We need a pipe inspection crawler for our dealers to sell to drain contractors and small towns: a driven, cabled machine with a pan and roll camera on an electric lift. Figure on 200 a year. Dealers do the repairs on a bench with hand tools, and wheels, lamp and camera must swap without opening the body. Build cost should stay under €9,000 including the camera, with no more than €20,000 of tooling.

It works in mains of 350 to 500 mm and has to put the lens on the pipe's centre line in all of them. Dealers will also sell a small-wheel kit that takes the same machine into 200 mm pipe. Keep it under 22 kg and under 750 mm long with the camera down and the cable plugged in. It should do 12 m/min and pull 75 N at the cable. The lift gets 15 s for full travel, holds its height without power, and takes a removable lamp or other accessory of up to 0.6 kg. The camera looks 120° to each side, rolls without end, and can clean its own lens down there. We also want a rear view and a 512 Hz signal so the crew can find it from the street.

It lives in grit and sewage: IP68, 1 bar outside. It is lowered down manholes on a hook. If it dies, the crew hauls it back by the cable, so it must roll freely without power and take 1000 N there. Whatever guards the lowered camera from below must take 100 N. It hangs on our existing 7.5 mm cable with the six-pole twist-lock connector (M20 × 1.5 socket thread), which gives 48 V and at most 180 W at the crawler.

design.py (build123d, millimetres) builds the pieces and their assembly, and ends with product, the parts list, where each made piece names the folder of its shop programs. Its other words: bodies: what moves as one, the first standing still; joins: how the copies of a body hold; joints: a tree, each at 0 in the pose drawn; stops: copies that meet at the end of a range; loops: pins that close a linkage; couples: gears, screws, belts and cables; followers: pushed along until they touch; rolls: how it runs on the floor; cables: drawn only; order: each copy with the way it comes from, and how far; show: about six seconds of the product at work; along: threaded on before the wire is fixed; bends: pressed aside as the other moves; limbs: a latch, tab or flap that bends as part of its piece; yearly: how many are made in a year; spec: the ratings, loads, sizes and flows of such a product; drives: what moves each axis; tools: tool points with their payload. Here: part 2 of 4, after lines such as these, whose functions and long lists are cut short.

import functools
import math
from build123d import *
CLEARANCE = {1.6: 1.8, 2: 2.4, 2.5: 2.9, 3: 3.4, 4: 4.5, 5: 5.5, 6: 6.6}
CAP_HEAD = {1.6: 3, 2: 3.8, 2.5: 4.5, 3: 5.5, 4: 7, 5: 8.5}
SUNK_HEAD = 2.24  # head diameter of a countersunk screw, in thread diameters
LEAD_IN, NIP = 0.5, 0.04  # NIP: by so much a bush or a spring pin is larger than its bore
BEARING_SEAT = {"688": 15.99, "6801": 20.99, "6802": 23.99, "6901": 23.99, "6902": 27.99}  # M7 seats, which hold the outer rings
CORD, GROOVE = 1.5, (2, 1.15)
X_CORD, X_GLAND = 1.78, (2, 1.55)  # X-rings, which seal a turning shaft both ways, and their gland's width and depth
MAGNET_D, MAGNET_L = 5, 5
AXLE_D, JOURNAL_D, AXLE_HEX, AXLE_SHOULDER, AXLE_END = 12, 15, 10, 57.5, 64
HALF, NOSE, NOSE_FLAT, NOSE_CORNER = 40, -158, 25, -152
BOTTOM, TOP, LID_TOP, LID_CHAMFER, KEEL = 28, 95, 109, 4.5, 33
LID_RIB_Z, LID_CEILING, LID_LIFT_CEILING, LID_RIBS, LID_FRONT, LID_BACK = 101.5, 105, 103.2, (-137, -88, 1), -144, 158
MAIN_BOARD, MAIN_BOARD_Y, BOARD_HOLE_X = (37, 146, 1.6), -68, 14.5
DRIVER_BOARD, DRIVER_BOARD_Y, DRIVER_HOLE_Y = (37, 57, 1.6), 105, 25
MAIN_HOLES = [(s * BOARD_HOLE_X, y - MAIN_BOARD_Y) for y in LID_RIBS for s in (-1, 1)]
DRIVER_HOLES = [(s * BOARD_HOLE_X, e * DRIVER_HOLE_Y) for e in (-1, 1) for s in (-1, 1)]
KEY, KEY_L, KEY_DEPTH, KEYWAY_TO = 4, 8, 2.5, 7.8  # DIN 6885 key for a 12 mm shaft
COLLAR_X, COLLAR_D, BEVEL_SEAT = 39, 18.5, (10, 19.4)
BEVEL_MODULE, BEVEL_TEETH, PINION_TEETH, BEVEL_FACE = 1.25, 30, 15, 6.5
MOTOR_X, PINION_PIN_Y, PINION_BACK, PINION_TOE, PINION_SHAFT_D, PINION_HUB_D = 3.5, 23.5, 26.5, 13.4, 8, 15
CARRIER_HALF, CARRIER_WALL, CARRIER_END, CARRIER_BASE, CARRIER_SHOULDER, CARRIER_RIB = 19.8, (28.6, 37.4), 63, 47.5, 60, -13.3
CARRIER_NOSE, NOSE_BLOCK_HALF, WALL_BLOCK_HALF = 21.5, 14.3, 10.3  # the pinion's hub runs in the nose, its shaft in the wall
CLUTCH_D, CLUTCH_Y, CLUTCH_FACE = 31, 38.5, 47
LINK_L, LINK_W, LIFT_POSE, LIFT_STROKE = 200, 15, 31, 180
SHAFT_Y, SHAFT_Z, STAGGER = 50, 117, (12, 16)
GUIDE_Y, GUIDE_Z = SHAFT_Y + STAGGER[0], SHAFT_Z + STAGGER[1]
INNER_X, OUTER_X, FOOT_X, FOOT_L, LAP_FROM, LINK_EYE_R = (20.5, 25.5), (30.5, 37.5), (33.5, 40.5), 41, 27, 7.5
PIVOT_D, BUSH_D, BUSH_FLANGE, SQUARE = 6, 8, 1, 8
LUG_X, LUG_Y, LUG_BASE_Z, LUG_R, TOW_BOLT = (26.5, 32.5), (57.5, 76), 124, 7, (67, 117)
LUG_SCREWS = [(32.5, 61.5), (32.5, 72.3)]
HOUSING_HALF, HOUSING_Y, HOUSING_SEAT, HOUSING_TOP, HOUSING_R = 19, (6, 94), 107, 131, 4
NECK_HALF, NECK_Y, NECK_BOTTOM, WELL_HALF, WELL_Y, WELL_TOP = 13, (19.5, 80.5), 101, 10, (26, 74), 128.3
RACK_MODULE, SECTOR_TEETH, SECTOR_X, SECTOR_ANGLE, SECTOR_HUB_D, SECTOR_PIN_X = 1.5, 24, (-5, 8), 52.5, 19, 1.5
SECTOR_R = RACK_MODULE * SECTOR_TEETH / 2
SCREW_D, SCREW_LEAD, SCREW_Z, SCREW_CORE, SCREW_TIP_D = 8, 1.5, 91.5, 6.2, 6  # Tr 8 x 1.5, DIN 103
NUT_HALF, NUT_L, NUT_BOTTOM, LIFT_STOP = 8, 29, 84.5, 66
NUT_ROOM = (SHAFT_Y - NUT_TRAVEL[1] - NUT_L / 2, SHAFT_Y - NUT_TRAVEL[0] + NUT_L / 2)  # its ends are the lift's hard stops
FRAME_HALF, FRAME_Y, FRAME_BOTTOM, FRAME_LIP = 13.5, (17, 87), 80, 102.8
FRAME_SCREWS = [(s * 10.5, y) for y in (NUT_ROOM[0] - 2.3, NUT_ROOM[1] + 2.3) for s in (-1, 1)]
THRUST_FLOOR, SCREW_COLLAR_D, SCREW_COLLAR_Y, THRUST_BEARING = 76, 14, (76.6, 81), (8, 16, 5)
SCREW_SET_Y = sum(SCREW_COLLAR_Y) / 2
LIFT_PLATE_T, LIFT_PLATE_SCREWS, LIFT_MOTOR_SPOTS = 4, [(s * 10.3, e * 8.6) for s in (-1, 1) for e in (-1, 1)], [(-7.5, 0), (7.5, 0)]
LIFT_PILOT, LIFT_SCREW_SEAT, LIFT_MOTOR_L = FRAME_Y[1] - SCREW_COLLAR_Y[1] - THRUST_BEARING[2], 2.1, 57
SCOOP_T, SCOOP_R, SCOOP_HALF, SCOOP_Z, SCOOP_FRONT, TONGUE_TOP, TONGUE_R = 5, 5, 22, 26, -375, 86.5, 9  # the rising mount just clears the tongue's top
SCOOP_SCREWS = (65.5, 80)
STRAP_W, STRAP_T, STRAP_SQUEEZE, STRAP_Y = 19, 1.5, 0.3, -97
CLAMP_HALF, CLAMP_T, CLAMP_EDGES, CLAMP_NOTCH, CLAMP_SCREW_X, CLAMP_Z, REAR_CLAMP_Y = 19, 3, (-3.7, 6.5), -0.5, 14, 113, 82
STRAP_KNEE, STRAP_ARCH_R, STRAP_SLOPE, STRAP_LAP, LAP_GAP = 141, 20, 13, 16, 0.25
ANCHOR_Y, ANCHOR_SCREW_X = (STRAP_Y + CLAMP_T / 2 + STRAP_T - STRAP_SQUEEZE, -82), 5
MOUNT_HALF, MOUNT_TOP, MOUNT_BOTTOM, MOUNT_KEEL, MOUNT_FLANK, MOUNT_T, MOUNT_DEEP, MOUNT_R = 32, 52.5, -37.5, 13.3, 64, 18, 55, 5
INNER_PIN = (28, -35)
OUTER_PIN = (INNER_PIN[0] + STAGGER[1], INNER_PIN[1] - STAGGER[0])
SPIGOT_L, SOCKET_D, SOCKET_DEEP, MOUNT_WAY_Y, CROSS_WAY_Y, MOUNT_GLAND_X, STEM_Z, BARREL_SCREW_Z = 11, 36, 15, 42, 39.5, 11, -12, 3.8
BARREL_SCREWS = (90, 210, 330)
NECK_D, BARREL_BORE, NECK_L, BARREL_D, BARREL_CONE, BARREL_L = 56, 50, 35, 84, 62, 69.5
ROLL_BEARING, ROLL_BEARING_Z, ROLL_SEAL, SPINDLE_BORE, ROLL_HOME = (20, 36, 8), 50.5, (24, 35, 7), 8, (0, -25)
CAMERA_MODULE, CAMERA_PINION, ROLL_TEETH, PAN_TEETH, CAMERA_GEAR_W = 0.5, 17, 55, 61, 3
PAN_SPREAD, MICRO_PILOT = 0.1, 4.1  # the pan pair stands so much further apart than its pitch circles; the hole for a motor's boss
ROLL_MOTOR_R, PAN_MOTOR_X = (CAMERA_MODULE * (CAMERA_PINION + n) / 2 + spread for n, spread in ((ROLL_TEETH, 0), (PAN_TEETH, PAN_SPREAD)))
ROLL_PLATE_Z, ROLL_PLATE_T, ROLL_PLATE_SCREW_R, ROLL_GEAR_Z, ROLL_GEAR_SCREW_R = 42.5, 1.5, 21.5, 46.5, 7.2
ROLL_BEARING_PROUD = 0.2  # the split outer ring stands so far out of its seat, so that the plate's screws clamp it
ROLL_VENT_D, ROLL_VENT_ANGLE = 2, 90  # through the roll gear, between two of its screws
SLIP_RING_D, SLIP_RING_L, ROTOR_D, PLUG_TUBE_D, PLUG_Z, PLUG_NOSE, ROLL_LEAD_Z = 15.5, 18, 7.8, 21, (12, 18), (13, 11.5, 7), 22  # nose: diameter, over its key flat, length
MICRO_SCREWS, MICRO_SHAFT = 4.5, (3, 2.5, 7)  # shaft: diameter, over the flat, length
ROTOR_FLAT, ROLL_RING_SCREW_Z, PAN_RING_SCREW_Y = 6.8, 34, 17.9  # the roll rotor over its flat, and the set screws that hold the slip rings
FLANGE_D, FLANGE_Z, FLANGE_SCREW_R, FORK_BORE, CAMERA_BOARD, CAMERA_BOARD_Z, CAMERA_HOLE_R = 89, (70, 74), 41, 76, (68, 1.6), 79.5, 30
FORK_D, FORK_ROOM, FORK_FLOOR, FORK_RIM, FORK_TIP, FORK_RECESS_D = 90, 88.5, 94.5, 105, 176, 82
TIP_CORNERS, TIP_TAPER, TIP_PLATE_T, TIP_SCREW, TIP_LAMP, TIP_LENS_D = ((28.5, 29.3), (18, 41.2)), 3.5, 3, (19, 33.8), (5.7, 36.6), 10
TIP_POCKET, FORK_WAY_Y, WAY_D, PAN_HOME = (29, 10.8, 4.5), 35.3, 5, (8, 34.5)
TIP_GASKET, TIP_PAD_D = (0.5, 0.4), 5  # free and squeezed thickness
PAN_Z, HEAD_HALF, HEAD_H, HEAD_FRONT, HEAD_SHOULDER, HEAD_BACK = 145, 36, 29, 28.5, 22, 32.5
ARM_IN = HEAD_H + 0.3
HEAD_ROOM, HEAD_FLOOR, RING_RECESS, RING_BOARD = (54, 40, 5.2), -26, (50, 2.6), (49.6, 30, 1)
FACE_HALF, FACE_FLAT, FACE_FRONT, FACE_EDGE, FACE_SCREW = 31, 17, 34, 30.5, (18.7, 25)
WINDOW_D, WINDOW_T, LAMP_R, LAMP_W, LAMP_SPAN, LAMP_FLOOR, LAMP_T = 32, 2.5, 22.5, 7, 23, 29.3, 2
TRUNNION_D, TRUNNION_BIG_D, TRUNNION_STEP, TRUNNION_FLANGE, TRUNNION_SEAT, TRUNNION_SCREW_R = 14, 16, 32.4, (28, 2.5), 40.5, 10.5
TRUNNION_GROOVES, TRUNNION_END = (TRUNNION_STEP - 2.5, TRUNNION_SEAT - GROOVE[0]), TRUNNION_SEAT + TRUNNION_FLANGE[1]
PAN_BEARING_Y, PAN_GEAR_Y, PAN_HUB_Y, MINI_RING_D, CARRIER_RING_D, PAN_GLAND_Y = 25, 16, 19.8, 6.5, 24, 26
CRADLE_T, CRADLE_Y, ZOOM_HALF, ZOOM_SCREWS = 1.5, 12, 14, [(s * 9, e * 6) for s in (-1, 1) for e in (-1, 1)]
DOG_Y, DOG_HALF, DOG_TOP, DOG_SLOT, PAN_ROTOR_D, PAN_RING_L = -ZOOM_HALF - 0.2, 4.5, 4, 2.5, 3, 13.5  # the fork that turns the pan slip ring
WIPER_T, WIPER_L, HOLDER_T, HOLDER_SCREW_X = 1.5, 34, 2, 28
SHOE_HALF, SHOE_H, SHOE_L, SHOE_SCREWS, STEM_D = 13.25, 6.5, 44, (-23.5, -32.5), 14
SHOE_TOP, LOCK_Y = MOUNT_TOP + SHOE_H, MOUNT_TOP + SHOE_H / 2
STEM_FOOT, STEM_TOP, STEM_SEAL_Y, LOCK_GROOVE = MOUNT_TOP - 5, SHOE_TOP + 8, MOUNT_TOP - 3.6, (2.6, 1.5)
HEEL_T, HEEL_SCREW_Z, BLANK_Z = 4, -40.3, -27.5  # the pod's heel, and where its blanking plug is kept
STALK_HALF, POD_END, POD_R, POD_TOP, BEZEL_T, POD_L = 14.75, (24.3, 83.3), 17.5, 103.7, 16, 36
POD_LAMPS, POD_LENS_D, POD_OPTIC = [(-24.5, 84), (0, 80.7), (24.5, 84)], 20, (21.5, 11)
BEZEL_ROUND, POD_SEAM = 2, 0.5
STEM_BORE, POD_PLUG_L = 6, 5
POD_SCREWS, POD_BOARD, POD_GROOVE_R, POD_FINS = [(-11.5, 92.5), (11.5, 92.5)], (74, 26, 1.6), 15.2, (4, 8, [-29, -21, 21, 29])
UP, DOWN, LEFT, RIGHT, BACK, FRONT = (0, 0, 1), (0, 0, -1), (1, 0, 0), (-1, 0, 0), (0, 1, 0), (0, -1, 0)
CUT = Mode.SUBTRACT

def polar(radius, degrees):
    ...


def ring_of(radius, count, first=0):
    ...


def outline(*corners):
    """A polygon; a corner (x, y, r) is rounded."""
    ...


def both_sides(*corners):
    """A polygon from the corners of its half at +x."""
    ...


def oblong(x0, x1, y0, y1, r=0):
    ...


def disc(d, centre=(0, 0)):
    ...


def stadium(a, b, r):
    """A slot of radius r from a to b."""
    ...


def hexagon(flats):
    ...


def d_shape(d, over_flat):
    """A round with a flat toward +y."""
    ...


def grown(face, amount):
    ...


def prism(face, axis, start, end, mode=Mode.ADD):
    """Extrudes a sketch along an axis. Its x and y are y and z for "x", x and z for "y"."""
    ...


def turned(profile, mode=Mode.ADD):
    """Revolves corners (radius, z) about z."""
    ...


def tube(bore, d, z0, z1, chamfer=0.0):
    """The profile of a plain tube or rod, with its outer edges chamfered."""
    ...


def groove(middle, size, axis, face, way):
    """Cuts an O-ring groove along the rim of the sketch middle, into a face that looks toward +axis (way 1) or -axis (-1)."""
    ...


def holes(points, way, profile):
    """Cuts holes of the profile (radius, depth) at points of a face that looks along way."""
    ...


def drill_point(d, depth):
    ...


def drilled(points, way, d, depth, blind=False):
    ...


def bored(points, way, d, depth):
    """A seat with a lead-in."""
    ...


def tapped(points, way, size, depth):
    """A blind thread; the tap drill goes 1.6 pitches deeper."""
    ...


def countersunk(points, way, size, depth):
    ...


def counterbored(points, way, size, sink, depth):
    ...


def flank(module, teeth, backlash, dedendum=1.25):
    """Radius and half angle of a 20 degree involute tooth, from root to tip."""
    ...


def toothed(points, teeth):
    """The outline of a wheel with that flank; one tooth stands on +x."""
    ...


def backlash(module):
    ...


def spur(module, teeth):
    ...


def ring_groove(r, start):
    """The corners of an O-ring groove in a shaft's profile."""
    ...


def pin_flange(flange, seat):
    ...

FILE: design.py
def rack_gap(middle):
    """The gap between two teeth of the rack, about its pitch line."""
    half, slope, top, root = (math.pi * RACK_MODULE / 2 + backlash(RACK_MODULE)) / 2, math.tan(math.radians(20)), 2 * RACK_MODULE, -1.25 * RACK_MODULE
    return both_sides((half + slope * root, root), (half + slope * top, top)).translate((middle, SHAFT_Z - SECTOR_R, 0))


def make_rack_nut():
    """It slides on the floor of the screw frame, which takes the teeth's push off the screw."""
    with BuildPart() as nut:
        prism(oblong(-NUT_HALF, NUT_HALF, NUT_BOTTOM, SHAFT_Z - SECTOR_R + RACK_MODULE), "y", -NUT_L / 2, NUT_L / 2)
        for k in range(-3, 4):
            prism(rack_gap(k * math.pi * RACK_MODULE), "x", -NUT_HALF, NUT_HALF, CUT)
        drilled([(0, NUT_L / 2, SCREW_Z)], BACK, SCREW_D, NUT_L)
    return nut.part


SCREW_THREAD = (NUT_ROOM[0] + 0.5, SCREW_COLLAR_Y[0] - 3)


def lift_screw_profile():
    (start, end), (a, b), tip, core, journal = SCREW_THREAD, SCREW_COLLAR_Y, SCREW_TIP_D / 2 - 0.015, SCREW_CORE / 2, THRUST_BEARING[0] / 2 - 0.005
    first, last = FRAME_Y[0], b + THRUST_BEARING[2] - 0.2
    return [(0, first), (tip - LEAD_IN, first), (tip, first + LEAD_IN), (tip, start), (SCREW_D / 2, start + 1), (SCREW_D / 2, end), (core, end), (core, a),
            (SCREW_COLLAR_D / 2, a), (SCREW_COLLAR_D / 2, b), (journal, b), (journal, last - LEAD_IN), (journal - LEAD_IN, last), (0, last)]


def make_lift_screw():
    """z runs back along the body."""
    last = lift_screw_profile()[-1][1]
    with BuildPart() as screw:
        turned(lift_screw_profile())
        drilled([(0, 0, last)], UP, 4, last - SCREW_COLLAR_Y[0] + 0.3, blind=True)  # motor shaft
        drilled([(-SCREW_COLLAR_D / 2, 0, SCREW_SET_Y)], RIGHT, 3, SCREW_COLLAR_D / 2)
    return screw.part


def make_screw_frame():
    """Built up on the bench, then screwed under the lift housing; its two lips take the thrust."""
    (front, back), (a, b), lips = FRAME_Y, NUT_ROOM, (NECK_Y[0] - 0.03, NECK_Y[1] + 0.03)
    with BuildPart() as frame:
        prism(oblong(-FRAME_HALF, FRAME_HALF, front, back), "z", FRAME_BOTTOM, FRAME_LIP)
        prism(oblong(-HALF, HALF, *lips), "z", NECK_BOTTOM, FRAME_LIP, CUT)
        prism(oblong(-HALF, HALF, a, b), "z", NUT_BOTTOM, FRAME_LIP, CUT)
        bored([(0, front, SCREW_Z)], FRONT, BUSH_D, a - front)
        bored([(0, back, SCREW_Z)], BACK, THRUST_BEARING[1] + 0.03, back - THRUST_FLOOR)
        drilled([(0, back, SCREW_Z)], BACK, SCREW_D + 0.5, back - b)
        tapped([(x, back, SCREW_Z + z) for x, z in LIFT_PLATE_SCREWS], BACK, 2.5, 5.7)
        countersunk([(x, y, FRAME_BOTTOM) for x, y in FRAME_SCREWS], DOWN, 2.5, NECK_BOTTOM - FRAME_BOTTOM)
    return frame.part


def make_lift_motor_plate():
    """z runs back from the screw frame."""
    with BuildPart() as plate:
        prism(oblong(-NECK_HALF, NECK_HALF, -11.3, 11.3, 2.5), "z", 0, LIFT_PLATE_T)
        prism(disc(THRUST_BEARING[1]), "z", -LIFT_PILOT, 0)  # pilot; the thrust bearing stands on it
        drilled([(0, 0, LIFT_PLATE_T)], UP, 10, 2 * LIFT_PLATE_T)
        drilled([(x, y, LIFT_PLATE_T) for x, y in LIFT_PLATE_SCREWS], UP, CLEARANCE[2.5], LIFT_PLATE_T)
        counterbored([(x, y, -LIFT_PILOT) for x, y in LIFT_MOTOR_SPOTS], DOWN, 2, LIFT_PILOT + LIFT_SCREW_SEAT, 2 * LIFT_PLATE_T)
    return plate.part


def inner_link_outline():
    return stadium((0, 0), (LINK_L, 0), LINK_W / 2)


def make_inner_link():
    """x runs from the lift shaft to the mount, z outward."""
    with BuildPart() as link:
        prism(inner_link_outline(), "z", *INNER_X)
        prism(oblong(-SQUARE / 2, SQUARE / 2, -SQUARE / 2, SQUARE / 2), "z", *INNER_X, CUT)
        bored([(LINK_L, 0, INNER_X[0])], DOWN, BUSH_D, INNER_X[1] - INNER_X[0])
    return link.part


def make_outer_link():
    """Stepped inward, so that it folds down beside the mount."""
    with BuildPart() as link:
        prism(stadium((0, 0), (FOOT_L, 0), LINK_EYE_R), "z", *FOOT_X)
        prism(stadium((LAP_FROM, 0), (LINK_L, 0), LINK_EYE_R), "z", *OUTER_X)
        bored([(0, 0, FOOT_X[0]), (LINK_L, 0, OUTER_X[0])], DOWN, BUSH_D, FOOT_X[1] - FOOT_X[0])
    return link.part


def pivot_lug(side):
    (y0, y1), out = LUG_Y, (side, 0, 0)
    with BuildPart() as lug:
        prism(oblong(y0, y1, LID_TOP, LUG_BASE_Z), "x", side * LUG_X[0], side * HALF)
        prism(outline((y0, LUG_BASE_Z), (y1, LUG_BASE_Z), (GUIDE_Y + 5.9, GUIDE_Z + 3.7), (y0, GUIDE_Z)), "x", side * LUG_X[0], side * LUG_X[1])
        prism(disc(2 * LUG_R, (GUIDE_Y, GUIDE_Z)), "x", side * LUG_X[0], side * LUG_X[1])
        drilled([(side * LUG_X[1], GUIDE_Y, GUIDE_Z)], out, 5, LUG_X[1] - LUG_X[0])
        drilled([(side * HALF, *TOW_BOLT)], out, 5, HALF - LUG_X[0])
        tapped([(side * x, y, LID_TOP) for x, y in LUG_SCREWS], DOWN, 3, 6.8)
    return lug.part


def make_left_lug():
    return pivot_lug(1)


def make_right_lug():
    return pivot_lug(-1)


# ==== Scoop and strap

def ribbon(start, heading, thick, runs):
    """The section of a bent strip. start lies on its middle line; runs: (straight, bend in degrees to the left, inner radius)."""
    here, sides = Vector(start), ([], [])
    for straight, bend, radius in runs:
        along, across = Vector(*polar(1, heading)), Vector(*polar(1, heading + 90))
        end = here + along * straight
        for edges, s in zip(sides, (thick / 2, -thick / 2)):
            edges.append(Edge.make_line(here + across * s, end + across * s))
        here = end
        if bend:
            r = math.copysign(radius + thick / 2, bend)
            centre = end + across * r
            for edges, s in zip(sides, (thick / 2, -thick / 2)):
                edges.append(Edge.make_three_point_arc(*[centre - Vector(*polar(r - s, heading + 90 + bend * f)) for f in (0, 0.5, 1)]))
            heading += bend
            here = centre - Vector(*polar(r, heading + 90))
    ends = [Edge.make_line(sides[0][0] @ 0, sides[1][0] @ 0), Edge.make_line(sides[0][-1] @ 1, sides[1][-1] @ 1)]
    return Face(Wire(sides[0] + sides[1] + ends))


TONGUE_L = TONGUE_TOP - SCOOP_Z - SCOOP_T - SCOOP_R
SCOOP_FLOOR = NOSE - SCOOP_T - SCOOP_R - SCOOP_FRONT


def make_scoop():
    """Its floor runs below the whole lowered camera, clear of the head's corners at any pan and roll."""
    with BuildPart() as scoop:
        prism(ribbon((SCOOP_FRONT, SCOOP_Z + SCOOP_T / 2), 0, SCOOP_T, [(SCOOP_FLOOR, 90, SCOOP_R), (TONGUE_L, 0, 0)]), "x", -SCOOP_HALF, SCOOP_HALF)
        fillet(scoop.edges().filter_by(Axis.Y).group_by(Axis.Z)[-1], TONGUE_R)
        fillet(scoop.edges().filter_by(Axis.Z).group_by(Axis.Y)[0], TONGUE_R)
        countersunk([(0, NOSE - SCOOP_T, z) for z in SCOOP_SCREWS], FRONT, 4, SCOOP_T)
    return scoop.part


def strap_runs():
    """From its front lap round the front bar, up, back over the lift housing, and round the rear bar to its rear lap."""
    r, slope, turn = STRAP_ARCH_R + STRAP_T / 2, math.radians(STRAP_SLOPE), CLAMP_Z + CLAMP_NOTCH
    fall = STRAP_KNEE + r * (2 * math.cos(slope) - 1) - HOUSING_TOP - STRAP_T / 2
    level = STRAP_Y - (CLAMP_T + STRAP_T) / 2 + r * (1 + 2 * math.sin(slope)) + fall / math.tan(slope)
    bar, tight = CLAMP_EDGES[1] - CLAMP_NOTCH, CLAMP_T / 2
    return [(STRAP_LAP, 45, tight), (JOG, -45, tight), (bar, -180, tight), (STRAP_KNEE - turn, -90 - STRAP_SLOPE, STRAP_ARCH_R), (fall / math.sin(slope), STRAP_SLOPE, STRAP_ARCH_R),
            (REAR_CLAMP_Y + CLAMP_EDGES[1] - level, 180, tight), (bar, 45, tight), (JOG, -45, tight), (STRAP_LAP, 0, 0)]


# Each lap is sewn to the strap with a box stitch; the stitches are left off and the laps stand clear by LAP_GAP
JOG_BENDS = (CLAMP_T + STRAP_T) * Vector(1 - math.sqrt(0.5), math.sqrt(0.5))
JOG = (CLAMP_T - LAP_GAP - JOG_BENDS.X) * math.sqrt(2)
STRAP_START = (STRAP_Y + (STRAP_T - CLAMP_T) / 2 + LAP_GAP, CLAMP_Z + CLAMP_EDGES[1] + JOG_BENDS.Y + JOG / math.sqrt(2) + STRAP_LAP)


def make_strap():
    with BuildPart() as strap:
        prism(ribbon(STRAP_START, -90, STRAP_T, strap_runs()), "x", -STRAP_W / 2, STRAP_W / 2)
    return strap.part


def make_strap_clamp():
    (low, high), notch = CLAMP_EDGES, STRAP_W / 2 + 0.2
    with BuildPart() as clamp:
        prism(both_sides((notch, CLAMP_NOTCH), (notch, low), (CLAMP_HALF, low, 1), (CLAMP_HALF, high, 1.5)), "z", 0, CLAMP_T)
        drilled([(s * CLAMP_SCREW_X, 0, CLAMP_T) for s in (-1, 1)], UP, CLEARANCE[3], CLAMP_T)
    return clamp.part


def make_strap_anchor():
    top = CLAMP_Z + CLAMP_EDGES[1]
    with BuildPart() as anchor:
        prism(oblong(-CLAMP_HALF, CLAMP_HALF, *ANCHOR_Y, 1), "z", LID_TOP, top)
        counterbored([(s * ANCHOR_SCREW_X, LID_RIBS[1], top) for s in (-1, 1)], UP, 3, 4.5, top - LID_TOP)
        tapped([(s * CLAMP_SCREW_X, ANCHOR_Y[0], CLAMP_Z) for s in (-1, 1)], FRONT, 3, 6.6)
    return anchor.part


# ==== Camera mount

def mount_front():
    flank_top = MOUNT_BOTTOM + (MOUNT_HALF - MOUNT_KEEL) * math.tan(math.radians(MOUNT_FLANK))
    return both_sides((MOUNT_KEEL, MOUNT_BOTTOM, 4), (MOUNT_HALF, flank_top, 10), (MOUNT_HALF, MOUNT_TOP, MOUNT_R))


def barrel_screws(radius):
    return [((*polar(radius, a), BARREL_SCREW_Z), (*polar(1, a), 0)) for a in BARREL_SCREWS]


def make_camera_mount():
    (iy, iz), (oy, oz), low, high = INNER_PIN, OUTER_PIN, MOUNT_BOTTOM - 1, MOUNT_TOP + 1
    chin, roof, spigot = iy - LINK_W / 2, iy + LINK_W / 2 + 0.6, BARREL_BORE / 2 - 0.025
    with BuildPart() as mount:
        prism(mount_front(), "z", -MOUNT_DEEP, 0)
        prism(outline((low, -MOUNT_T), (chin, -MOUNT_T, 5.2), (chin, iz - 6), (roof - 0.6, -MOUNT_DEEP), (low, -MOUNT_DEEP)), "x", -HALF, HALF, CUT)
        for s in (1, -1):
            out, inner, outer = (s, 0, 0), s * (INNER_X[0] - BUSH_FLANGE), s * (OUTER_X[0] - BUSH_FLANGE)
            prism(outline((0, -MOUNT_T - 6), (roof, -MOUNT_T - 6, 5.2), (roof, -2 * MOUNT_DEEP), (0, -2 * MOUNT_DEEP)), "x", inner, s * HALF, CUT)
            prism(oblong(0, high, -2 * MOUNT_DEEP, oz + LINK_EYE_R + 2), "x", outer, s * HALF, CUT)
            tapped([(inner, iy, iz)], out, 5, 7.3)
            tapped([(outer, oy, oz)], out, 5, 7.3)
        turned([(0, 0), (spigot, 0), (spigot, SPIGOT_L - 1), (spigot - 1, SPIGOT_L), (0, SPIGOT_L)])
        drilled([(0, 0, SPIGOT_L)], UP, SOCKET_D, SPIGOT_L + SOCKET_DEEP)
        for point, way in barrel_screws(BARREL_BORE / 2):
            tapped([point], way, 2.5, 3.8)
        # ways for the lead: from the gland, across, down to the camera's plug and up to the pod
        drilled([(0, MOUNT_TOP, STEM_Z)], BACK, STEM_BORE, MOUNT_TOP - SOCKET_D / 2 + 1)
        bored([(0, MOUNT_TOP, STEM_Z)], BACK, STEM_D, MOUNT_TOP - STEM_FOOT + 0.1)
        holes([(MOUNT_GLAND_X, MOUNT_WAY_Y, -MOUNT_DEEP)], DOWN, [(4, 0), (4, 7), (3.375, 7), *drill_point(6.75, MOUNT_DEEP + STEM_Z + 3)])
        holes([(MOUNT_HALF, CROSS_WAY_Y, STEM_Z)], LEFT, [(3, 0), (3, 6), (WAY_D / 2, 6), *drill_point(WAY_D, MOUNT_HALF)])
        tapped([(0, MOUNT_TOP, z) for z in SHOE_SCREWS], BACK, 3, 6.3)
    return mount.part


# ==== Camera: barrel and roll drive

ROLL_GLAND_Z, ROLL_SHOULDER_Z = BARREL_L - ROLL_SEAL[2] - X_GLAND[0], ROLL_BEARING_Z + ROLL_BEARING_PROUD


def barrel_profile():
    (_, seat, width), (track, seal, seal_w), r, out = ROLL_BEARING, ROLL_SEAL, BARREL_BORE / 2, BARREL_D / 2
    lip, ring, gland, wall = ROLL_BEARING_Z + width, SPIGOT_L - 3.7, track / 2 + X_GLAND[1], track / 2 + 0.1
    return [(r + 0.7, 0), (NECK_D / 2, 0), (NECK_D / 2, NECK_L), (out, BARREL_CONE), (out, BARREL_L - 0.5), (out - 0.5, BARREL_L),
            (seal / 2 + LEAD_IN, BARREL_L), (seal / 2, BARREL_L - LEAD_IN), (seal / 2, BARREL_L - seal_w), (gland, BARREL_L - seal_w), (gland, ROLL_GLAND_Z), (wall, ROLL_GLAND_Z),
            (wall, lip + 0.5), (15.5, lip + 0.5), (15.5, lip), (seat / 2, lip), (seat / 2, ROLL_SHOULDER_Z + LEAD_IN), (seat / 2 + LEAD_IN, ROLL_SHOULDER_Z), (r, ROLL_SHOULDER_Z),
            (r, ring + GROOVE[0]), (r + GROOVE[1], ring + GROOVE[0]), (r + GROOVE[1], ring), (r, ring), (r, 0.7)]


FLANGE_SCREWS, ROLL_PLATE_SCREWS = ring_of(FLANGE_SCREW_R, 6), ring_of(ROLL_PLATE_SCREW_R, 3, 30)
FLUTE_END = BARREL_CONE - 9


def barrel_flutes():
    """The fork's screws go in along these, once its leads are plugged in."""
    return [stadium(spot, Vector(spot) * 1.2, 3.2) for spot in FLANGE_SCREWS]


def make_camera_barrel():
    with BuildPart() as barrel:
        turned(barrel_profile())
        tapped([(x, y, ROLL_SHOULDER_Z) for x, y in ROLL_PLATE_SCREWS], DOWN, 2.5, 4.7)
        for point, way in barrel_screws(NECK_D / 2):
            countersunk([point], way, 2.5, 3.5)
        for flute in barrel_flutes():
            prism(flute, "z", FLUTE_END, BARREL_L, CUT)
        drilled([(*ROLL_HOME, BARREL_L)], UP, MAGNET_D + 0.1, MAGNET_L + 0.2)
    return barrel.part


def spindle_profile():
    (z0, z1), pilot, journal, bore = FLANGE_Z, FORK_BORE / 2 - 0.025, ROLL_BEARING[0] / 2, SPINDLE_BORE / 2
    end, ring, rim = ROLL_BEARING_Z - 0.8, z1 + 1.2, CAMERA_HOLE_R + 3
    return [(bore, end), (journal - LEAD_IN, end), (journal, end + LEAD_IN), (journal, z0),
            (FLANGE_D / 2 - 0.5, z0), (FLANGE_D / 2, z0 + 0.5), (FLANGE_D / 2, z1), (pilot, z1), *ring_groove(pilot, ring),
            (pilot, ring + 3), (pilot - 0.4, ring + 3.4), (rim, ring + 3.4), (rim, CAMERA_BOARD_Z), (rim - 6, CAMERA_BOARD_Z), (rim - 6, z1), (bore, z1)]


CAMERA_HOLES, ROLL_GEAR_SCREWS = ring_of(CAMERA_HOLE_R, 4, 45), ring_of(ROLL_GEAR_SCREW_R, 3, 30)


def seal_sleeve_profile():
    bore, r, z0, z1 = ROLL_BEARING[0] / 2 + 0.02, ROLL_SEAL[0] / 2, ROLL_BEARING_Z + ROLL_BEARING[2], FLANGE_Z[0]
    return [(bore, z0), (r - 0.5, z0), (r, z0 + 1.3), (r, z1), (bore + 0.5, z1), (bore, z1 - 0.5)]


def make_seal_sleeve():
    """The hard track of the roll seals; it is also the bearing's shoulder."""
    with BuildPart() as sleeve:
        turned(seal_sleeve_profile())
    return sleeve.part


def make_roll_spindle():
    with BuildPart() as spindle:
        turned(spindle_profile())
        countersunk([(x, y, FLANGE_Z[0]) for x, y in FLANGE_SCREWS], DOWN, 2.5, FLANGE_Z[1] - FLANGE_Z[0])
        tapped([(x, y, CAMERA_BOARD_Z) for x, y in CAMERA_HOLES], UP, 2.5, 4.2)
        tapped([(x, y, ROLL_BEARING_Z - 0.8) for x, y in ROLL_GEAR_SCREWS], DOWN, 2.5, 5.5)
    return spindle.part


def tip_radius(teeth):
    return CAMERA_MODULE * (teeth + 2) / 2


ROLL_GEAR_PROFILE = [(ROTOR_D / 4, ROLL_GEAR_Z), (tip_radius(ROLL_TEETH), ROLL_GEAR_Z), (tip_radius(ROLL_TEETH), ROLL_GEAR_Z + CAMERA_GEAR_W), (12, ROLL_GEAR_Z + CAMERA_GEAR_W),
                     (12, ROLL_BEARING_Z), (10.02, ROLL_BEARING_Z), (10.02, ROLL_GEAR_Z + CAMERA_GEAR_W), (ROTOR_D / 4, ROLL_GEAR_Z + CAMERA_GEAR_W)]
PAN_GEAR_PROFILE = [(AXLE_HEX / 2, PAN_GEAR_Y), (tip_radius(PAN_TEETH), PAN_GEAR_Y), (tip_radius(PAN_TEETH), PAN_GEAR_Y + CAMERA_GEAR_W), (7.4, PAN_GEAR_Y + CAMERA_GEAR_W),
                    (7.4, PAN_HUB_Y), (AXLE_HEX / 2, PAN_HUB_Y)]
PINION_PROFILE = tube(0, 2 * tip_radius(CAMERA_PINION), 0, CAMERA_GEAR_W + 0.5)


def make_roll_gear():
    with BuildPart() as gear:
        turned(ROLL_GEAR_PROFILE)
        prism(spur(CAMERA_MODULE, ROLL_TEETH), "z", ROLL_GEAR_Z, ROLL_BEARING_Z, Mode.INTERSECT)
        prism(d_shape(ROTOR_D + 0.1, ROTOR_FLAT + 0.1), "z", ROLL_GEAR_Z, ROLL_BEARING_Z, CUT)  # turns the slip ring's rotor
        countersunk([(x, y, ROLL_GEAR_Z) for x, y in ROLL_GEAR_SCREWS], DOWN, 2.5, CAMERA_GEAR_W)
        drilled([(*polar(ROLL_GEAR_SCREW_R, ROLL_VENT_ANGLE), ROLL_GEAR_Z)], DOWN, ROLL_VENT_D, CAMERA_GEAR_W)  # the nitrogen's way from the barrel to the fork and the head
    return gear.part


def make_pan_gear():
    with BuildPart() as gear:
        turned(PAN_GEAR_PROFILE)
        prism(spur(CAMERA_MODULE, PAN_TEETH), "z", PAN_GEAR_Y, PAN_HUB_Y, Mode.INTERSECT)
        prism(hexagon(AXLE_HEX), "z", PAN_GEAR_Y, PAN_HUB_Y, CUT)
    return gear.part


def pinion_bore():
    return d_shape(MICRO_SHAFT[0] + 0.03, MICRO_SHAFT[1] + 0.03)


def make_camera_pinion():
    with BuildPart() as pinion:
        prism(spur(CAMERA_MODULE, CAMERA_PINION), "z", 0, CAMERA_GEAR_W + 0.5)
        prism(pinion_bore(), "z", 0, CAMERA_GEAR_W + 0.5, CUT)
    return pinion.part


def roll_plate_profile():
    r, floor, bore, boss = BARREL_BORE / 2 - 0.04, ROLL_PLATE_Z + ROLL_PLATE_T, SLIP_RING_D / 2 + 0.03, PLUG_TUBE_D / 2
    return [(bore, PLUG_Z[0]), (boss, PLUG_Z[0]), (boss, ROLL_PLATE_Z), (r, ROLL_PLATE_Z), (r, ROLL_BEARING_Z - LEAD_IN), (r - LEAD_IN, ROLL_BEARING_Z),
            (15.5, ROLL_BEARING_Z), (15.5, floor), (bore, floor)]


def make_roll_motor_plate():
    """It clamps the roll bearing and carries the roll motor, the slip ring and the plug, which mates as the barrel slides home."""
    floor = ROLL_PLATE_Z + ROLL_PLATE_T
    with BuildPart() as plate:
        turned(roll_plate_profile())
        prism(oblong(-7, 7, 0, BARREL_BORE), "z", floor, ROLL_BEARING_Z, CUT)
        drilled([(0, ROLL_MOTOR_R, floor)], UP, MICRO_PILOT, ROLL_PLATE_T)
        drilled([(s * MICRO_SCREWS, ROLL_MOTOR_R, floor) for s in (-1, 1)], UP, CLEARANCE[1.6], ROLL_PLATE_T)
        drilled([(x, y, ROLL_BEARING_Z) for x, y in ROLL_PLATE_SCREWS], UP, CLEARANCE[2.5], ROLL_BEARING_Z - ROLL_PLATE_Z)
        drilled([(PLUG_TUBE_D / 2, 0, ROLL_LEAD_Z)], LEFT, WAY_D, PLUG_TUBE_D / 2)  # the motor's lead
        tapped([(0, -PLUG_TUBE_D / 2, ROLL_RING_SCREW_Z)], FRONT, 2.5, 3)  # set screw of the slip ring
    return plate.part


# ==== Camera: fork

FORK_PROFILE = [(0, FORK_ROOM), (FORK_BORE / 2, FORK_ROOM), (FORK_BORE / 2, FLANGE_Z[1] + 0.7), (FORK_BORE / 2 + 0.7, FLANGE_Z[1]), (FLANGE_D / 2, FLANGE_Z[1]),
                (FORK_D / 2, FORK_ROOM - 2), (FORK_D / 2, FORK_TIP), (0, FORK_TIP)]


def fork_facets():
    """The four planes that taper the arms; they look outward."""
    (x0, y0), (x1, y1) = TIP_CORNERS
    rise = math.hypot(x0 - x1, y1 - y0) * math.tan(math.radians(TIP_TAPER))
    return [Plane((s * x0, e * y0, FORK_TIP), z_dir=(s * (y1 - y0), e * (x0 - x1), rise)) for s in (1, -1) for e in (1, -1)]


def fork_recess():
    face = (disc(FORK_RECESS_D) & oblong(-FORK_D, FORK_D, -ARM_IN, ARM_IN)).faces()[0]
    return face.fillet_2d(8.5, [v for v in face.vertices() if abs(v.Y) > 1])


def tip_pocket(side=1):
    length, width, _ = TIP_POCKET
    return stadium(((width - length) / 2, side * TIP_LAMP[1]), ((length - width) / 2, side * TIP_LAMP[1]), width / 2)


def make_camera_fork():
    with BuildPart() as fork:
        turned(FORK_PROFILE)
        for facet in fork_facets():
            split(bisect_by=facet, keep=Keep.BOTTOM)
        prism(oblong(-FORK_D, FORK_D, -ARM_IN, ARM_IN), "z", FORK_RIM, FORK_TIP, CUT)
        prism(fork_recess(), "z", FORK_FLOOR, FORK_RIM, CUT)
        tapped([(x, y, FLANGE_Z[1]) for x, y in FLANGE_SCREWS], DOWN, 2.5, 6.7)
        tapped([(s * HOLDER_SCREW_X, 0, FORK_FLOOR) for s in (-1, 1)], UP, 2.5, 3.7)
        for s in (1, -1):
            out = (0, s, 0)
            drilled([(0, s * FORK_D / 2, PAN_Z)], out, TRUNNION_FLANGE[0] + 0.2, FORK_D / 2 - TRUNNION_SEAT)
            bored([(0, s * TRUNNION_SEAT, PAN_Z)], out, TRUNNION_BIG_D, TRUNNION_SEAT - TRUNNION_STEP)  # the inner O-ring passes the cable way untouched
            bored([(0, s * TRUNNION_STEP, PAN_Z)], out, TRUNNION_D, TRUNNION_STEP - HEAD_H)
            tapped([(e * TRUNNION_SCREW_R, s * TRUNNION_SEAT, PAN_Z) for e in (-1, 1)], out, 2.5, 6.2)
            prism(tip_pocket(s), "z", FORK_TIP - TIP_POCKET[2], FORK_TIP, CUT)
            tapped([(e * TIP_SCREW[0], s * TIP_SCREW[1], FORK_TIP) for e in (-1, 1)], UP, 3, 5.8)
            drilled([(0, s * FORK_WAY_Y, FORK_TIP)], UP, WAY_D, FORK_TIP - FORK_ROOM)  # cable way along the arm
        drilled([(*PAN_HOME, FORK_TIP - TIP_POCKET[2])], UP, MAGNET_D + 0.1, MAGNET_L + 0.2)
    return fork.part


def trunnion_profile():
    journal, r, big, bore, (inner, outer) = AXLE_D / 2 - 0.005, TRUNNION_D / 2 - 0.015, TRUNNION_BIG_D / 2 - 0.015, MINI_RING_D / 2, TRUNNION_GROOVES
    return [(bore, PAN_GEAR_Y), (journal - 1, PAN_GEAR_Y), (journal, PAN_GEAR_Y + 1), (journal, PAN_BEARING_Y), (r - 0.3, PAN_BEARING_Y), (r, PAN_BEARING_Y + 0.7), *ring_groove(r, inner),
            (r, TRUNNION_STEP + 0.1), (big, TRUNNION_STEP + 0.1), *ring_groove(big, outer)[:3], *pin_flange(TRUNNION_FLANGE, TRUNNION_SEAT), (bore, TRUNNION_END)]


def make_trunnion():
    """It goes in with its leads hanging from the open end; they are then turned down the cross hole, and a plug closes the end."""
    with BuildPart() as pin:
        turned(trunnion_profile())
        tapped([(0, 0, TRUNNION_END)], UP, 8, 6.5)
        prism(disc(TRUNNION_D) - hexagon(AXLE_HEX - 0.05), "z", PAN_GEAR_Y, PAN_HUB_Y, CUT)
        tapped([(0, AXLE_HEX / 2, PAN_RING_SCREW_Y)], BACK, 2, 2)  # set screw of the slip ring
        drilled([(0, TRUNNION_BIG_D / 2, FORK_WAY_Y)], BACK, WAY_D, TRUNNION_BIG_D)
        countersunk([(s * TRUNNION_SCREW_R, 0, TRUNNION_END) for s in (-1, 1)], UP, 2.5, TRUNNION_FLANGE[1])
    return pin.part


def seal_carrier_profile():
    bore, gland, r, z0, z1 = TRUNNION_D / 2 + 0.05, TRUNNION_D / 2 + X_GLAND[1], CARRIER_RING_D / 2 - 0.02, PAN_BEARING_Y, HEAD_H - 0.1
    return [(bore, z0 + 0.25), (gland, z0 + 0.25), (gland, z0), (r - 0.3, z0), (r, z0 + 0.3), (r, z1), (bore, z1),
            (bore, PAN_GLAND_Y + X_GLAND[0]), (gland, PAN_GLAND_Y + X_GLAND[0]), (gland, PAN_GLAND_Y), (bore, PAN_GLAND_Y)]


def make_seal_carrier():
    """Bonded into the head over a pan bearing; its X-ring runs on the trunnion."""
    with BuildPart() as carrier:
        turned(seal_carrier_profile())
    return carrier.part


def tip_outline(pad_d=0):
    (x0, y0), (x1, y1) = TIP_CORNERS
    face = Face(Wire([*Wire.make_polygon([(-x1, y1), (-x0, y0), (x0, y0), (x1, y1)], close=False).edges(), Edge.make_three_point_arc((x1, y1), (0, FORK_D / 2), (-x1, y1))]))
    return face.cut(*[disc(pad_d, (s * TIP_SCREW[0], TIP_SCREW[1])) for s in (-1, 1)]) if pad_d else face


def make_tip_gasket():
    with BuildPart() as gasket:
        prism(tip_outline(TIP_PAD_D + 0.4), "z", 0, TIP_GASKET[0])
        prism(tip_pocket(), "z", 0, TIP_GASKET[0], CUT)
    return gasket.part


def make_tip_plate():
    x, y = TIP_LAMP
    with BuildPart() as plate:
        prism(tip_outline(), "z", 0, TIP_PLATE_T)
        prism(tip_outline(TIP_PAD_D), "z", 0, TIP_GASKET[1], CUT)  # room for the gasket; the screws clamp on two pads
        prism(stadium((-x, y), (x, y), TIP_LENS_D / 2 + 0.2), "z", TIP_PLATE_T - 0.6, TIP_PLATE_T, CUT)
        drilled([(s * x, y, TIP_PLATE_T) for s in (-1, 1)], UP, TIP_LENS_D, TIP_PLATE_T)
        countersunk([(s * TIP_SCREW[0], TIP_SCREW[1], TIP_PLATE_T) for s in (-1, 1)], UP, 3, TIP_PLATE_T)
    return plate.part

def make_wiper_holder():
    with BuildPart() as holder:
        prism(grown(fork_recess(), -0.3), "z", 0, HOLDER_T)
        prism(oblong(-WIPER_T / 2 - 0.1, WIPER_T / 2 + 0.1, -WIPER_L / 2 - 0.1, WIPER_L / 2 + 0.1), "z", 0, HOLDER_T, CUT)
        countersunk([(s * HOLDER_SCREW_X, 0, HOLDER_T) for s in (-1, 1)], UP, 2.5, HOLDER_T)
    return holder.part


def make_wiper_blade():
    """The head wipes its window by panning past it; the head's corners leave the blade 5 mm to fold into."""
    reach = PAN_Z - FORK_FLOOR - FACE_FRONT + 0.5
    with BuildPart() as blade:
        prism(both_sides((WIPER_L / 2, 0), (WIPER_L / 2, reach, 1)), "z", 0, WIPER_T)
    return blade.part


# ==== Camera: head. Its origin lies where the pan and roll axes cross

def head_room():
    width, height, r = HEAD_ROOM
    return oblong(-width / 2, width / 2, -height / 2, height / 2, r)


def head_seal():
    face = grown(head_room(), 1.9).fuse(disc(RING_RECESS[0] + 3.8)).clean().faces()[0]
    return face.fillet_2d(2.5, [v for v in face.vertices() if 5 < abs(v.X) < 18])


def make_camera_head():
    plan = both_sides((HEAD_HALF - 10.5, -HEAD_BACK), (HEAD_HALF, -HEAD_SHOULDER), (HEAD_HALF, HEAD_SHOULDER), (FACE_HALF, HEAD_FRONT))
    with BuildPart() as head:
        prism(plan, "y", -HEAD_H, HEAD_H)
        prism(head_room(), "z", HEAD_FLOOR, HEAD_FRONT, CUT)
        drilled([(0, 0, HEAD_FRONT)], UP, *RING_RECESS)
        groove(head_seal(), GROOVE, "z", HEAD_FRONT, 1)
        tapped([(s * FACE_SCREW[0], e * FACE_SCREW[1], HEAD_FRONT) for s in (-1, 1) for e in (-1, 1)], UP, 2.5, 6.2)
        countersunk([(x, y, -HEAD_BACK) for x, y in ZOOM_SCREWS], DOWN, 2.5, HEAD_BACK + HEAD_FLOOR)
        for s in (1, -1):
            bored([(0, s * HEAD_H, 0)], (0, s, 0), CARRIER_RING_D, HEAD_H - PAN_BEARING_Y + 1.1)
            drilled([(0, s * HEAD_H, 0)], (0, s, 0), BEARING_SEAT["6801"], HEAD_H)
    return head.part


def lamp_slot(width, middle=0):
    """A curved slot on the lamp circle."""
    r, spot = width / 2, lambda radius, a: Vector(*polar(radius, middle + a))
    arcs = [[spot(LAMP_R + s * r, a) for a in (-LAMP_SPAN, 0, LAMP_SPAN)] for s in (1, -1)]
    ends = [[spot(LAMP_R + r, s * LAMP_SPAN), spot(LAMP_R, s * LAMP_SPAN) + spot(r, s * (LAMP_SPAN + 90)), spot(LAMP_R - r, s * LAMP_SPAN)] for s in (1, -1)]
    return Face(Wire([Edge.make_three_point_arc(*points) for points in arcs + ends]))


FACE_SCREW_Z = FACE_FRONT - 1.1


def make_face_plate():
    with BuildPart() as plate:
        prism(both_sides((FACE_HALF, HEAD_FRONT), (FACE_HALF, FACE_EDGE), (FACE_FLAT, FACE_FRONT)), "y", -HEAD_H, HEAD_H)
        bored([(0, 0, FACE_FRONT)], UP, WINDOW_D + 0.2, WINDOW_T)
        drilled([(0, 0, FACE_FRONT)], UP, WINDOW_D - 3, FACE_FRONT - HEAD_FRONT)
        for middle in range(0, 360, 90):
            prism(lamp_slot(LAMP_W, middle), "z", LAMP_FLOOR, FACE_FRONT, CUT)
            prism(lamp_slot(LAMP_W - 2, middle), "z", HEAD_FRONT, LAMP_FLOOR, CUT)
        spots = [(s * FACE_SCREW[0], e * FACE_SCREW[1]) for s in (-1, 1) for e in (-1, 1)]
        sink, hole = FACE_FRONT - FACE_SCREW_Z + SUNK_HEAD * 2.5 / 2, CLEARANCE[2.5] / 2
        holes([(x, y, FACE_FRONT) for x, y in spots], UP, [(3, 0), (3, sink - 3), (hole, sink - hole), (hole, FACE_FRONT - HEAD_FRONT)])
    return plate.part


def make_lamp_window():
    with BuildPart() as window:
        prism(lamp_slot(LAMP_W - 0.3), "z", 0, LAMP_T)
    return window.part


CRADLE_X, CRADLE_FOOT, CRADLE_ARM = (-ZOOM_HALF, PAN_MOTOR_X - 3.4, PAN_MOTOR_X + 5), (DOG_Y + CRADLE_T, CRADLE_Y - 3), 7.5


def make_motor_cradle():
    """Clamped behind the zoom block; one arm carries the pan motor, and the other, a fork, turns the slip ring's rotor."""
    (x0, x1, x2), (low, high), knee = CRADLE_X, CRADLE_FOOT, CRADLE_Y - CRADLE_T
    with BuildPart() as cradle:
        prism(oblong(x0, x2, low, high), "z", HEAD_FLOOR, HEAD_FLOOR + CRADLE_T)
        prism(ribbon((high, HEAD_FLOOR + CRADLE_T / 2), 0, CRADLE_T, [(knee - high, 90, CRADLE_T), (CRADLE_ARM - HEAD_FLOOR - 2 * CRADLE_T, 0, 0)]), "x", x1, x2)
        prism(ribbon((low + 1, HEAD_FLOOR + CRADLE_T / 2), 180, CRADLE_T, [(1, -90, CRADLE_T), (DOG_TOP - HEAD_FLOOR - 2 * CRADLE_T, 0, 0)]), "x", -DOG_HALF, DOG_HALF)
        prism(oblong(-DOG_SLOT / 2, DOG_SLOT / 2, -PAN_ROTOR_D / 2 - 0.3, DOG_TOP), "y", DOG_Y - CRADLE_T, DOG_Y, CUT)
        drilled([(x, y, HEAD_FLOOR) for x, y in ZOOM_SCREWS], DOWN, CLEARANCE[2.5], CRADLE_T)
        drilled([(PAN_MOTOR_X, CRADLE_Y, 0)], FRONT, MICRO_PILOT, CRADLE_T)
        drilled([(PAN_MOTOR_X, CRADLE_Y, s * MICRO_SCREWS) for s in (-1, 1)], FRONT, CLEARANCE[1.6], CRADLE_T)
    return cradle.part


# ==== Lamp pod

def pod_outline():
    (x, y), rise = POD_END, POD_TOP - POD_END[1] - POD_R
    crown = POD_R + (x * x + rise * rise) / (2 * rise)
    lean = math.degrees(math.asin(x / (crown - POD_R)))
    joint = Vector(x, y) + Vector(*polar(POD_R, 90 - lean))
    edges = [Edge.make_line((-x, y - POD_R), (x, y - POD_R)), Edge.make_three_point_arc(joint, (0, POD_TOP), (-joint.X, joint.Y))]
    edges += [Edge.make_three_point_arc((s * x, y - POD_R), (s * (x + POD_R), y), (s * joint.X, joint.Y)) for s in (1, -1)]
    return Face(Wire(edges))


def pod_slot(r):
    return stadium((-POD_END[0], POD_END[1]), POD_END, r)


def make_pod_bezel():
    d = POD_OPTIC[0]
    with BuildPart() as bezel:
        prism(pod_outline(), "z", 0, BEZEL_T)
        fillet(bezel.faces().sort_by(Axis.Z)[-1].edges(), BEZEL_ROUND)
        chamfer(bezel.faces().sort_by(Axis.Z)[0].edges(), POD_SEAM)
        drilled([(x, y, 0) for x, y in POD_LAMPS], DOWN, d + 0.1, BEZEL_T - 1.5)
        bored([(x, y, BEZEL_T) for x, y in POD_LAMPS], UP, POD_LENS_D, BEZEL_T)
        tapped([(x, y, 0) for x, y in POD_SCREWS], DOWN, 2.5, 7.7)
    return bezel.part


POD_SCREW_Z = -POD_L + 13


def make_pod_body():
    (wide, deep, fins), belly = POD_FINS, POD_END[1] - POD_R
    with BuildPart() as pod:
        prism(pod_outline(), "z", -POD_L, 0)
        prism(oblong(-STALK_HALF, STALK_HALF, MOUNT_TOP + 0.5, belly), "z", -POD_L, 0)
        prism(oblong(-STALK_HALF, STALK_HALF, MOUNT_TOP + 0.5, SHOE_TOP + HEEL_T), "z", -SHOE_L, -POD_L)
        prism(oblong(-SHOE_HALF - 0.1, SHOE_HALF + 0.1, MOUNT_TOP, SHOE_TOP), "z", -SHOE_L, 0, CUT)
        drilled([(0, SHOE_TOP, HEEL_SCREW_Z)], FRONT, CLEARANCE[4], HEEL_T)
        bored([(0, SHOE_TOP, STEM_Z)], FRONT, STEM_D, STEM_TOP - SHOE_TOP)
        bored([(0, SHOE_TOP, BLANK_Z)], FRONT, STEM_D, SHOE_TOP - STEM_FOOT)
        prism(pod_slot(POD_BOARD[1] / 2 + 0.2), "z", -POD_BOARD[2], 0, CUT)
        groove(pod_slot(POD_GROOVE_R), GROOVE, "z", 0, 1)
        for x in fins:
            prism(oblong(x - wide / 2, x + wide / 2, belly - 1, POD_TOP + 1), "z", -POD_L, deep - POD_L, CUT)
        counterbored([(x, y, -POD_L) for x, y in POD_SCREWS], DOWN, 2.5, POD_SCREW_Z + POD_L, POD_L)
        drilled([(0, MOUNT_TOP, STEM_Z)], FRONT, STEM_BORE, POD_END[1] + 3 - MOUNT_TOP, blind=True)
        drilled([(0, POD_END[1] - 3, 0)], UP, 16, -STEM_Z)  # room for the leads
    return pod.part


def make_pod_shoe():
    with BuildPart() as shoe:
        prism(oblong(-SHOE_HALF, SHOE_HALF, -SHOE_L, 0, 1), "y", MOUNT_TOP, SHOE_TOP)
        bored([(0, SHOE_TOP, STEM_Z)], BACK, STEM_D + 0.6, SHOE_H)  # the stem's O-ring passes freely
        countersunk([(0, SHOE_TOP, z) for z in SHOE_SCREWS], BACK, 3, SHOE_H)
        drilled([(0, SHOE_TOP, HEEL_SCREW_Z)], BACK, 4, SHOE_H)
        drilled([(0, LOCK_Y, 0)], UP, 4, -STEM_Z)
    return shoe.part


def stem_profile(bore, top):
    """z runs up. The O-ring seals in the mount's bore, and the lock screw's dog point stands in the upper groove."""
    r, (wide, deep) = STEM_D / 2 - 0.02, LOCK_GROOVE
    lock = [(r, LOCK_Y - wide / 2), (r - deep, LOCK_Y - wide / 2), (r - deep, LOCK_Y + wide / 2), (r, LOCK_Y + wide / 2)]
    return [(bore / 2, STEM_FOOT), (r - LEAD_IN, STEM_FOOT), (r, STEM_FOOT + LEAD_IN), *ring_groove(r, STEM_SEAL_Y), *lock, (r, top - LEAD_IN), (r - LEAD_IN, top), (bore / 2, top)]


def make_pod_stem():
    with BuildPart() as stem:
        turned(stem_profile(STEM_BORE, STEM_TOP))
    return stem.part


def make_pod_blank():
    """It closes the mount when the pod is off, and is kept in the pod's foot; the heel screw draws it out."""
    with BuildPart() as blank:
        turned(stem_profile(0, SHOE_TOP))
        tapped([(0, 0, SHOE_TOP)], UP, 4, 6)
    return blank.part


# ==== Bare boards

def board(face, thick, spots=(), d=2.7):
    with BuildPart() as bare:
        prism(face, "z", 0, thick)
        if spots:
            drilled([(x, y, thick) for x, y in spots], UP, d, thick)
    return bare.part


def panel(size):
    return oblong(-size[0] / 2, size[0] / 2, -size[1] / 2, size[1] / 2, 4)


def make_main_board():
    return board(panel(MAIN_BOARD), MAIN_BOARD[2], MAIN_HOLES)


def make_driver_board():
    return board(panel(DRIVER_BOARD), DRIVER_BOARD[2], DRIVER_HOLES)


def make_camera_board():
    return board(disc(CAMERA_BOARD[0]) - disc(SPINDLE_BORE), CAMERA_BOARD[1], CAMERA_HOLES)


def make_ring_board():
    return board(disc(RING_BOARD[0]) - disc(RING_BOARD[1]), RING_BOARD[2])


def make_tip_board():
    return board(grown(tip_pocket(0), -0.2), 1)


def make_pod_board():
    x, r = POD_END[0], POD_BOARD[1] / 2
    return board(stadium((-x, 0), (x, 0), r), POD_BOARD[2], [(x, y - POD_END[1]) for x, y in POD_SCREWS])


# ==== Bought parts

def round_part(profile):
    with BuildPart() as part:
        turned(profile)
    return part.part


def shank(size, length, top=0):
    return [(size / 2, top), (size / 2, 0.11 * size - length), (0.39 * size, -length), (0, -length)]


def socket_screw(size, length, head, neck=0, key=0.7):
    """head: its profile from the axis out to the shank."""
    corners = head + shank(size, length, neck)
    top = corners[0][1]
    with BuildPart() as screw:
        turned([(0, top), *corners])
        prism(hexagon(key * size), "z", top - 0.5 * size, top, CUT)
    return screw.part


def cap_screw(size, length):
    r = CAP_HEAD[size] / 2
    return socket_screw(size, length, [(0.9 * r, size), (r, 0.9 * size), (r, 0)])


def sunk_screw(size, length):
    r = SUNK_HEAD * size / 2
    return socket_screw(size, length, [(r, 0)], size / 2 - r, 0.63)


def button_screw(size, length):
    return socket_screw(size, length, [(0.45 * size, 0.55 * size), (0.7 * size, 0.42 * size), (0.87 * size, 0.22 * size), (0.95 * size, 0.08 * size), (0.95 * size, 0)])


def pan_screw(size, length):
    return socket_screw(size, length, [(0.58 * size, 0.84 * size), (0.85 * size, 0.62 * size), (size, 0.37 * size), (size, 0)])


def pin(d, length):
    return round_part(tube(0, d, 0, length, 0.1 * d))


def spring_pin(d, length):
    return round_part(tube(0.4 * d, d + NIP, 0, length, 0.1 * d))


def wire_sleeve(length):
    return round_part(tube(4.2, WAY_D - 0.05, 0, length))


def set_screw(size, length):
    return socket_screw(size, length, [], key=0.5)


def dog_screw(size, length):
    with BuildPart() as screw:
        turned([(0, 0), (size / 2, 0), (size / 2, size / 2 - length), (0.31 * size, size / 2 - length), (0.31 * size, -length), (0, -length)])
        prism(hexagon(size / 2), "z", -size / 2, 0, CUT)
    return screw.part


def screw_plug(size, length):
    return socket_screw(size, length, [(0.7 * size, 1.8), (0.75 * size, 1.4), (0.75 * size, 0)], key=0.5)


def cross_screw(size, length):
    r = SUNK_HEAD * size / 2
    with BuildPart() as screw:
        turned([(0, 0), (r, 0), *shank(size, length, size / 2 - r)])
        for axis in "xy":
            prism(both_sides((0.15 * size, -0.55 * size), (0.55 * size, 0)), axis, -0.1 * size, 0.1 * size, CUT)
    return screw.part


def hex_bolt(size, length):
    flats, high = {5: (8, 3.5), 6: (10, 4)}[size]
    with BuildPart() as bolt:
        turned([(0, high), (flats / 2, high), (0.6 * flats, high - 0.6), (0.6 * flats, 0), *shank(size, length)])
        prism(hexagon(flats), "z", -length, high, Mode.INTERSECT)
    return bolt.part


def shoulder_screw(length):
    top, r = length + 0.2, PIVOT_D / 2 - 0.015
    return socket_screw(5, 6, [(4.5, top + 4.5), (5, top + 4), (5, top), (r, top), (r, 0)])


def flanged_bush(length):
    return round_part([(PIVOT_D / 2 + 0.01, 0.08), (6, 0.08), (6, BUSH_FLANGE), (BUSH_D / 2 + NIP / 2, BUSH_FLANGE), (BUSH_D / 2 + NIP / 2, length), (PIVOT_D / 2 + 0.01, length)])


def inner_ring(bore, outside, width):
    return round_part(tube(bore, bore + 0.32 * (outside - bore), 0, width))


def outer_ring(bore, outside, width, flange=0):
    profile = tube(bore + 0.32 * (outside - bore) + 0.5, outside, 0, width, 0.3)
    return round_part(profile[:1] + [(flange / 2, 0), (flange / 2, 1.1), (outside / 2, 1.1)] + profile[3:] if flange else profile)


def shaft_seal(bore, outside, width):
    """The lip looks toward +z."""
    r, h = bore / 2, (outside - bore) / 2
    case = [(r + a * h, b * width) for a, b in [(0.93, 0), (1, 0.1), (1, 0.9), (0.93, 1), (0.74, 1), (0.72, 0.28)]]
    lip = [(r + a * width, b * width) for a, b in [(0.3, 0.28), (0.3, 0.56), (0.38, 0.66), (0.3, 0.95), (0.23, 0.95), (0, 0.72), (0.2, 0.25), (0, 0.1), (0, 0.04), (0.22, 0)]]
    return round_part(case + lip)


def o_ring(bore):
    with BuildPart() as ring:
        Torus((bore + CORD) / 2, CORD / 2)
    return ring.part


def x_ring(shaft):
    """Four lobes, about the middle of its gland."""
    lobe, r = 0.4 * X_CORD, (shaft + X_GLAND[1]) / 2
    out = (X_CORD - lobe) / 2
    with BuildPart() as ring:
        with BuildSketch(Plane.XZ):
            with Locations((r, 0)):
                Rectangle(2.2 * out, 2.2 * out)
                with GridLocations(2 * out, 2 * out, 2, 2):
                    Circle(lobe / 2)
        revolve(axis=Axis.Z)
    return ring.part


def seal_cord(middle, d):
    path = middle.outer_wire()
    with BuildPart() as cord:
        add(Solid.sweep(Plane(path @ 0, z_dir=path % 0).location * disc(d), path))
    return cord.part


def parallel_key():
    with BuildPart() as key:
        prism(stadium((0, (KEY - KEY_L) / 2), (0, (KEY_L - KEY) / 2), KEY / 2), "y", 0, KEY)
    return key.part


def bevel_gear(teeth, mate, back, toe):
    """Straight bevel gear with its apex at the origin; back runs from the rim to the bore."""
    cone = math.atan2(teeth, mate)
    slant, spread = BEVEL_MODULE * math.hypot(teeth, mate) / 2, teeth / math.cos(cone)
    heel = [(r * math.cos(cone), slant / math.cos(cone) - r * math.sin(cone), a / math.cos(cone)) for r, a in flank(BEVEL_MODULE, spread, 2 * backlash(BEVEL_MODULE))]
    (root, tip), small = (heel[0][:2], heel[-1][:2]), 1 - BEVEL_FACE / slant
    turned([(back[-1][0], toe), (small * root[0], toe), (small * tip[0], small * tip[1]), (tip[0] - 0.02, tip[1] + 0.02), root, *back])
    sections = [Pos(0, 0, z0) * toothed([(r * z0 / z, a) for r, z, a in heel], teeth) for z0 in (small * tip[1] - 1, back[-1][1] + 1)]
    loft(sections, ruled=True, mode=Mode.INTERSECT)


BEVEL_BACK, BEVEL_SCREW_Z = BEVEL_SEAT[1] - MOTOR_X, 13.9


def bevel_wheel():
    with BuildPart() as wheel:
        bevel_gear(BEVEL_TEETH, PINION_TEETH, [(17, 11.8), (11, 11.8), (11, BEVEL_BACK), (4, BEVEL_BACK)], 7.5)
        prism(hexagon(AXLE_HEX), "z", 0, BEVEL_BACK, CUT)
        drilled([(0, 11, BEVEL_SCREW_Z)], BACK, 3, 7)
    return wheel.part


def bevel_pinion():
    hub = (PINION_HUB_D + 0.011) / 2  # ground m5 for its bearing
    with BuildPart() as pinion:
        bevel_gear(PINION_TEETH, BEVEL_TEETH, [(8.5, 19.9), (8.5, CARRIER_NOSE), (hub, CARRIER_NOSE), (hub, PINION_BACK), (PINION_SHAFT_D / 2, PINION_BACK)], PINION_TOE)
        drilled([(0, hub, PINION_PIN_Y)], BACK, 3, PINION_HUB_D)
    return pinion.part


def clutch_rotor():
    """Armature and rotor, engaged."""
    with BuildPart() as rotor:
        turned([(0, CLUTCH_Y), (5.2, CLUTCH_Y), (5.2, CLUTCH_Y + 1), (7, CLUTCH_Y + 1), (7, CLUTCH_FACE - 3), (15, CLUTCH_FACE - 3), (15, CLUTCH_FACE + 3.7),
                (7, CLUTCH_FACE + 3.7), (7, CARRIER_END - 0.5), (0, CARRIER_END - 0.5)])
        prism(d_shape(PINION_SHAFT_D + 0.02, PINION_SHAFT_D - 0.98), "z", CLUTCH_Y, CLUTCH_FACE - 0.3, CUT)
        drilled([(0, 0, CLUTCH_Y)], DOWN, PINION_SHAFT_D + 0.02, 0.6)
        prism(d_shape(6.02, 5.52), "z", CLUTCH_FACE + 0.5, CARRIER_END, CUT)
    return rotor.part
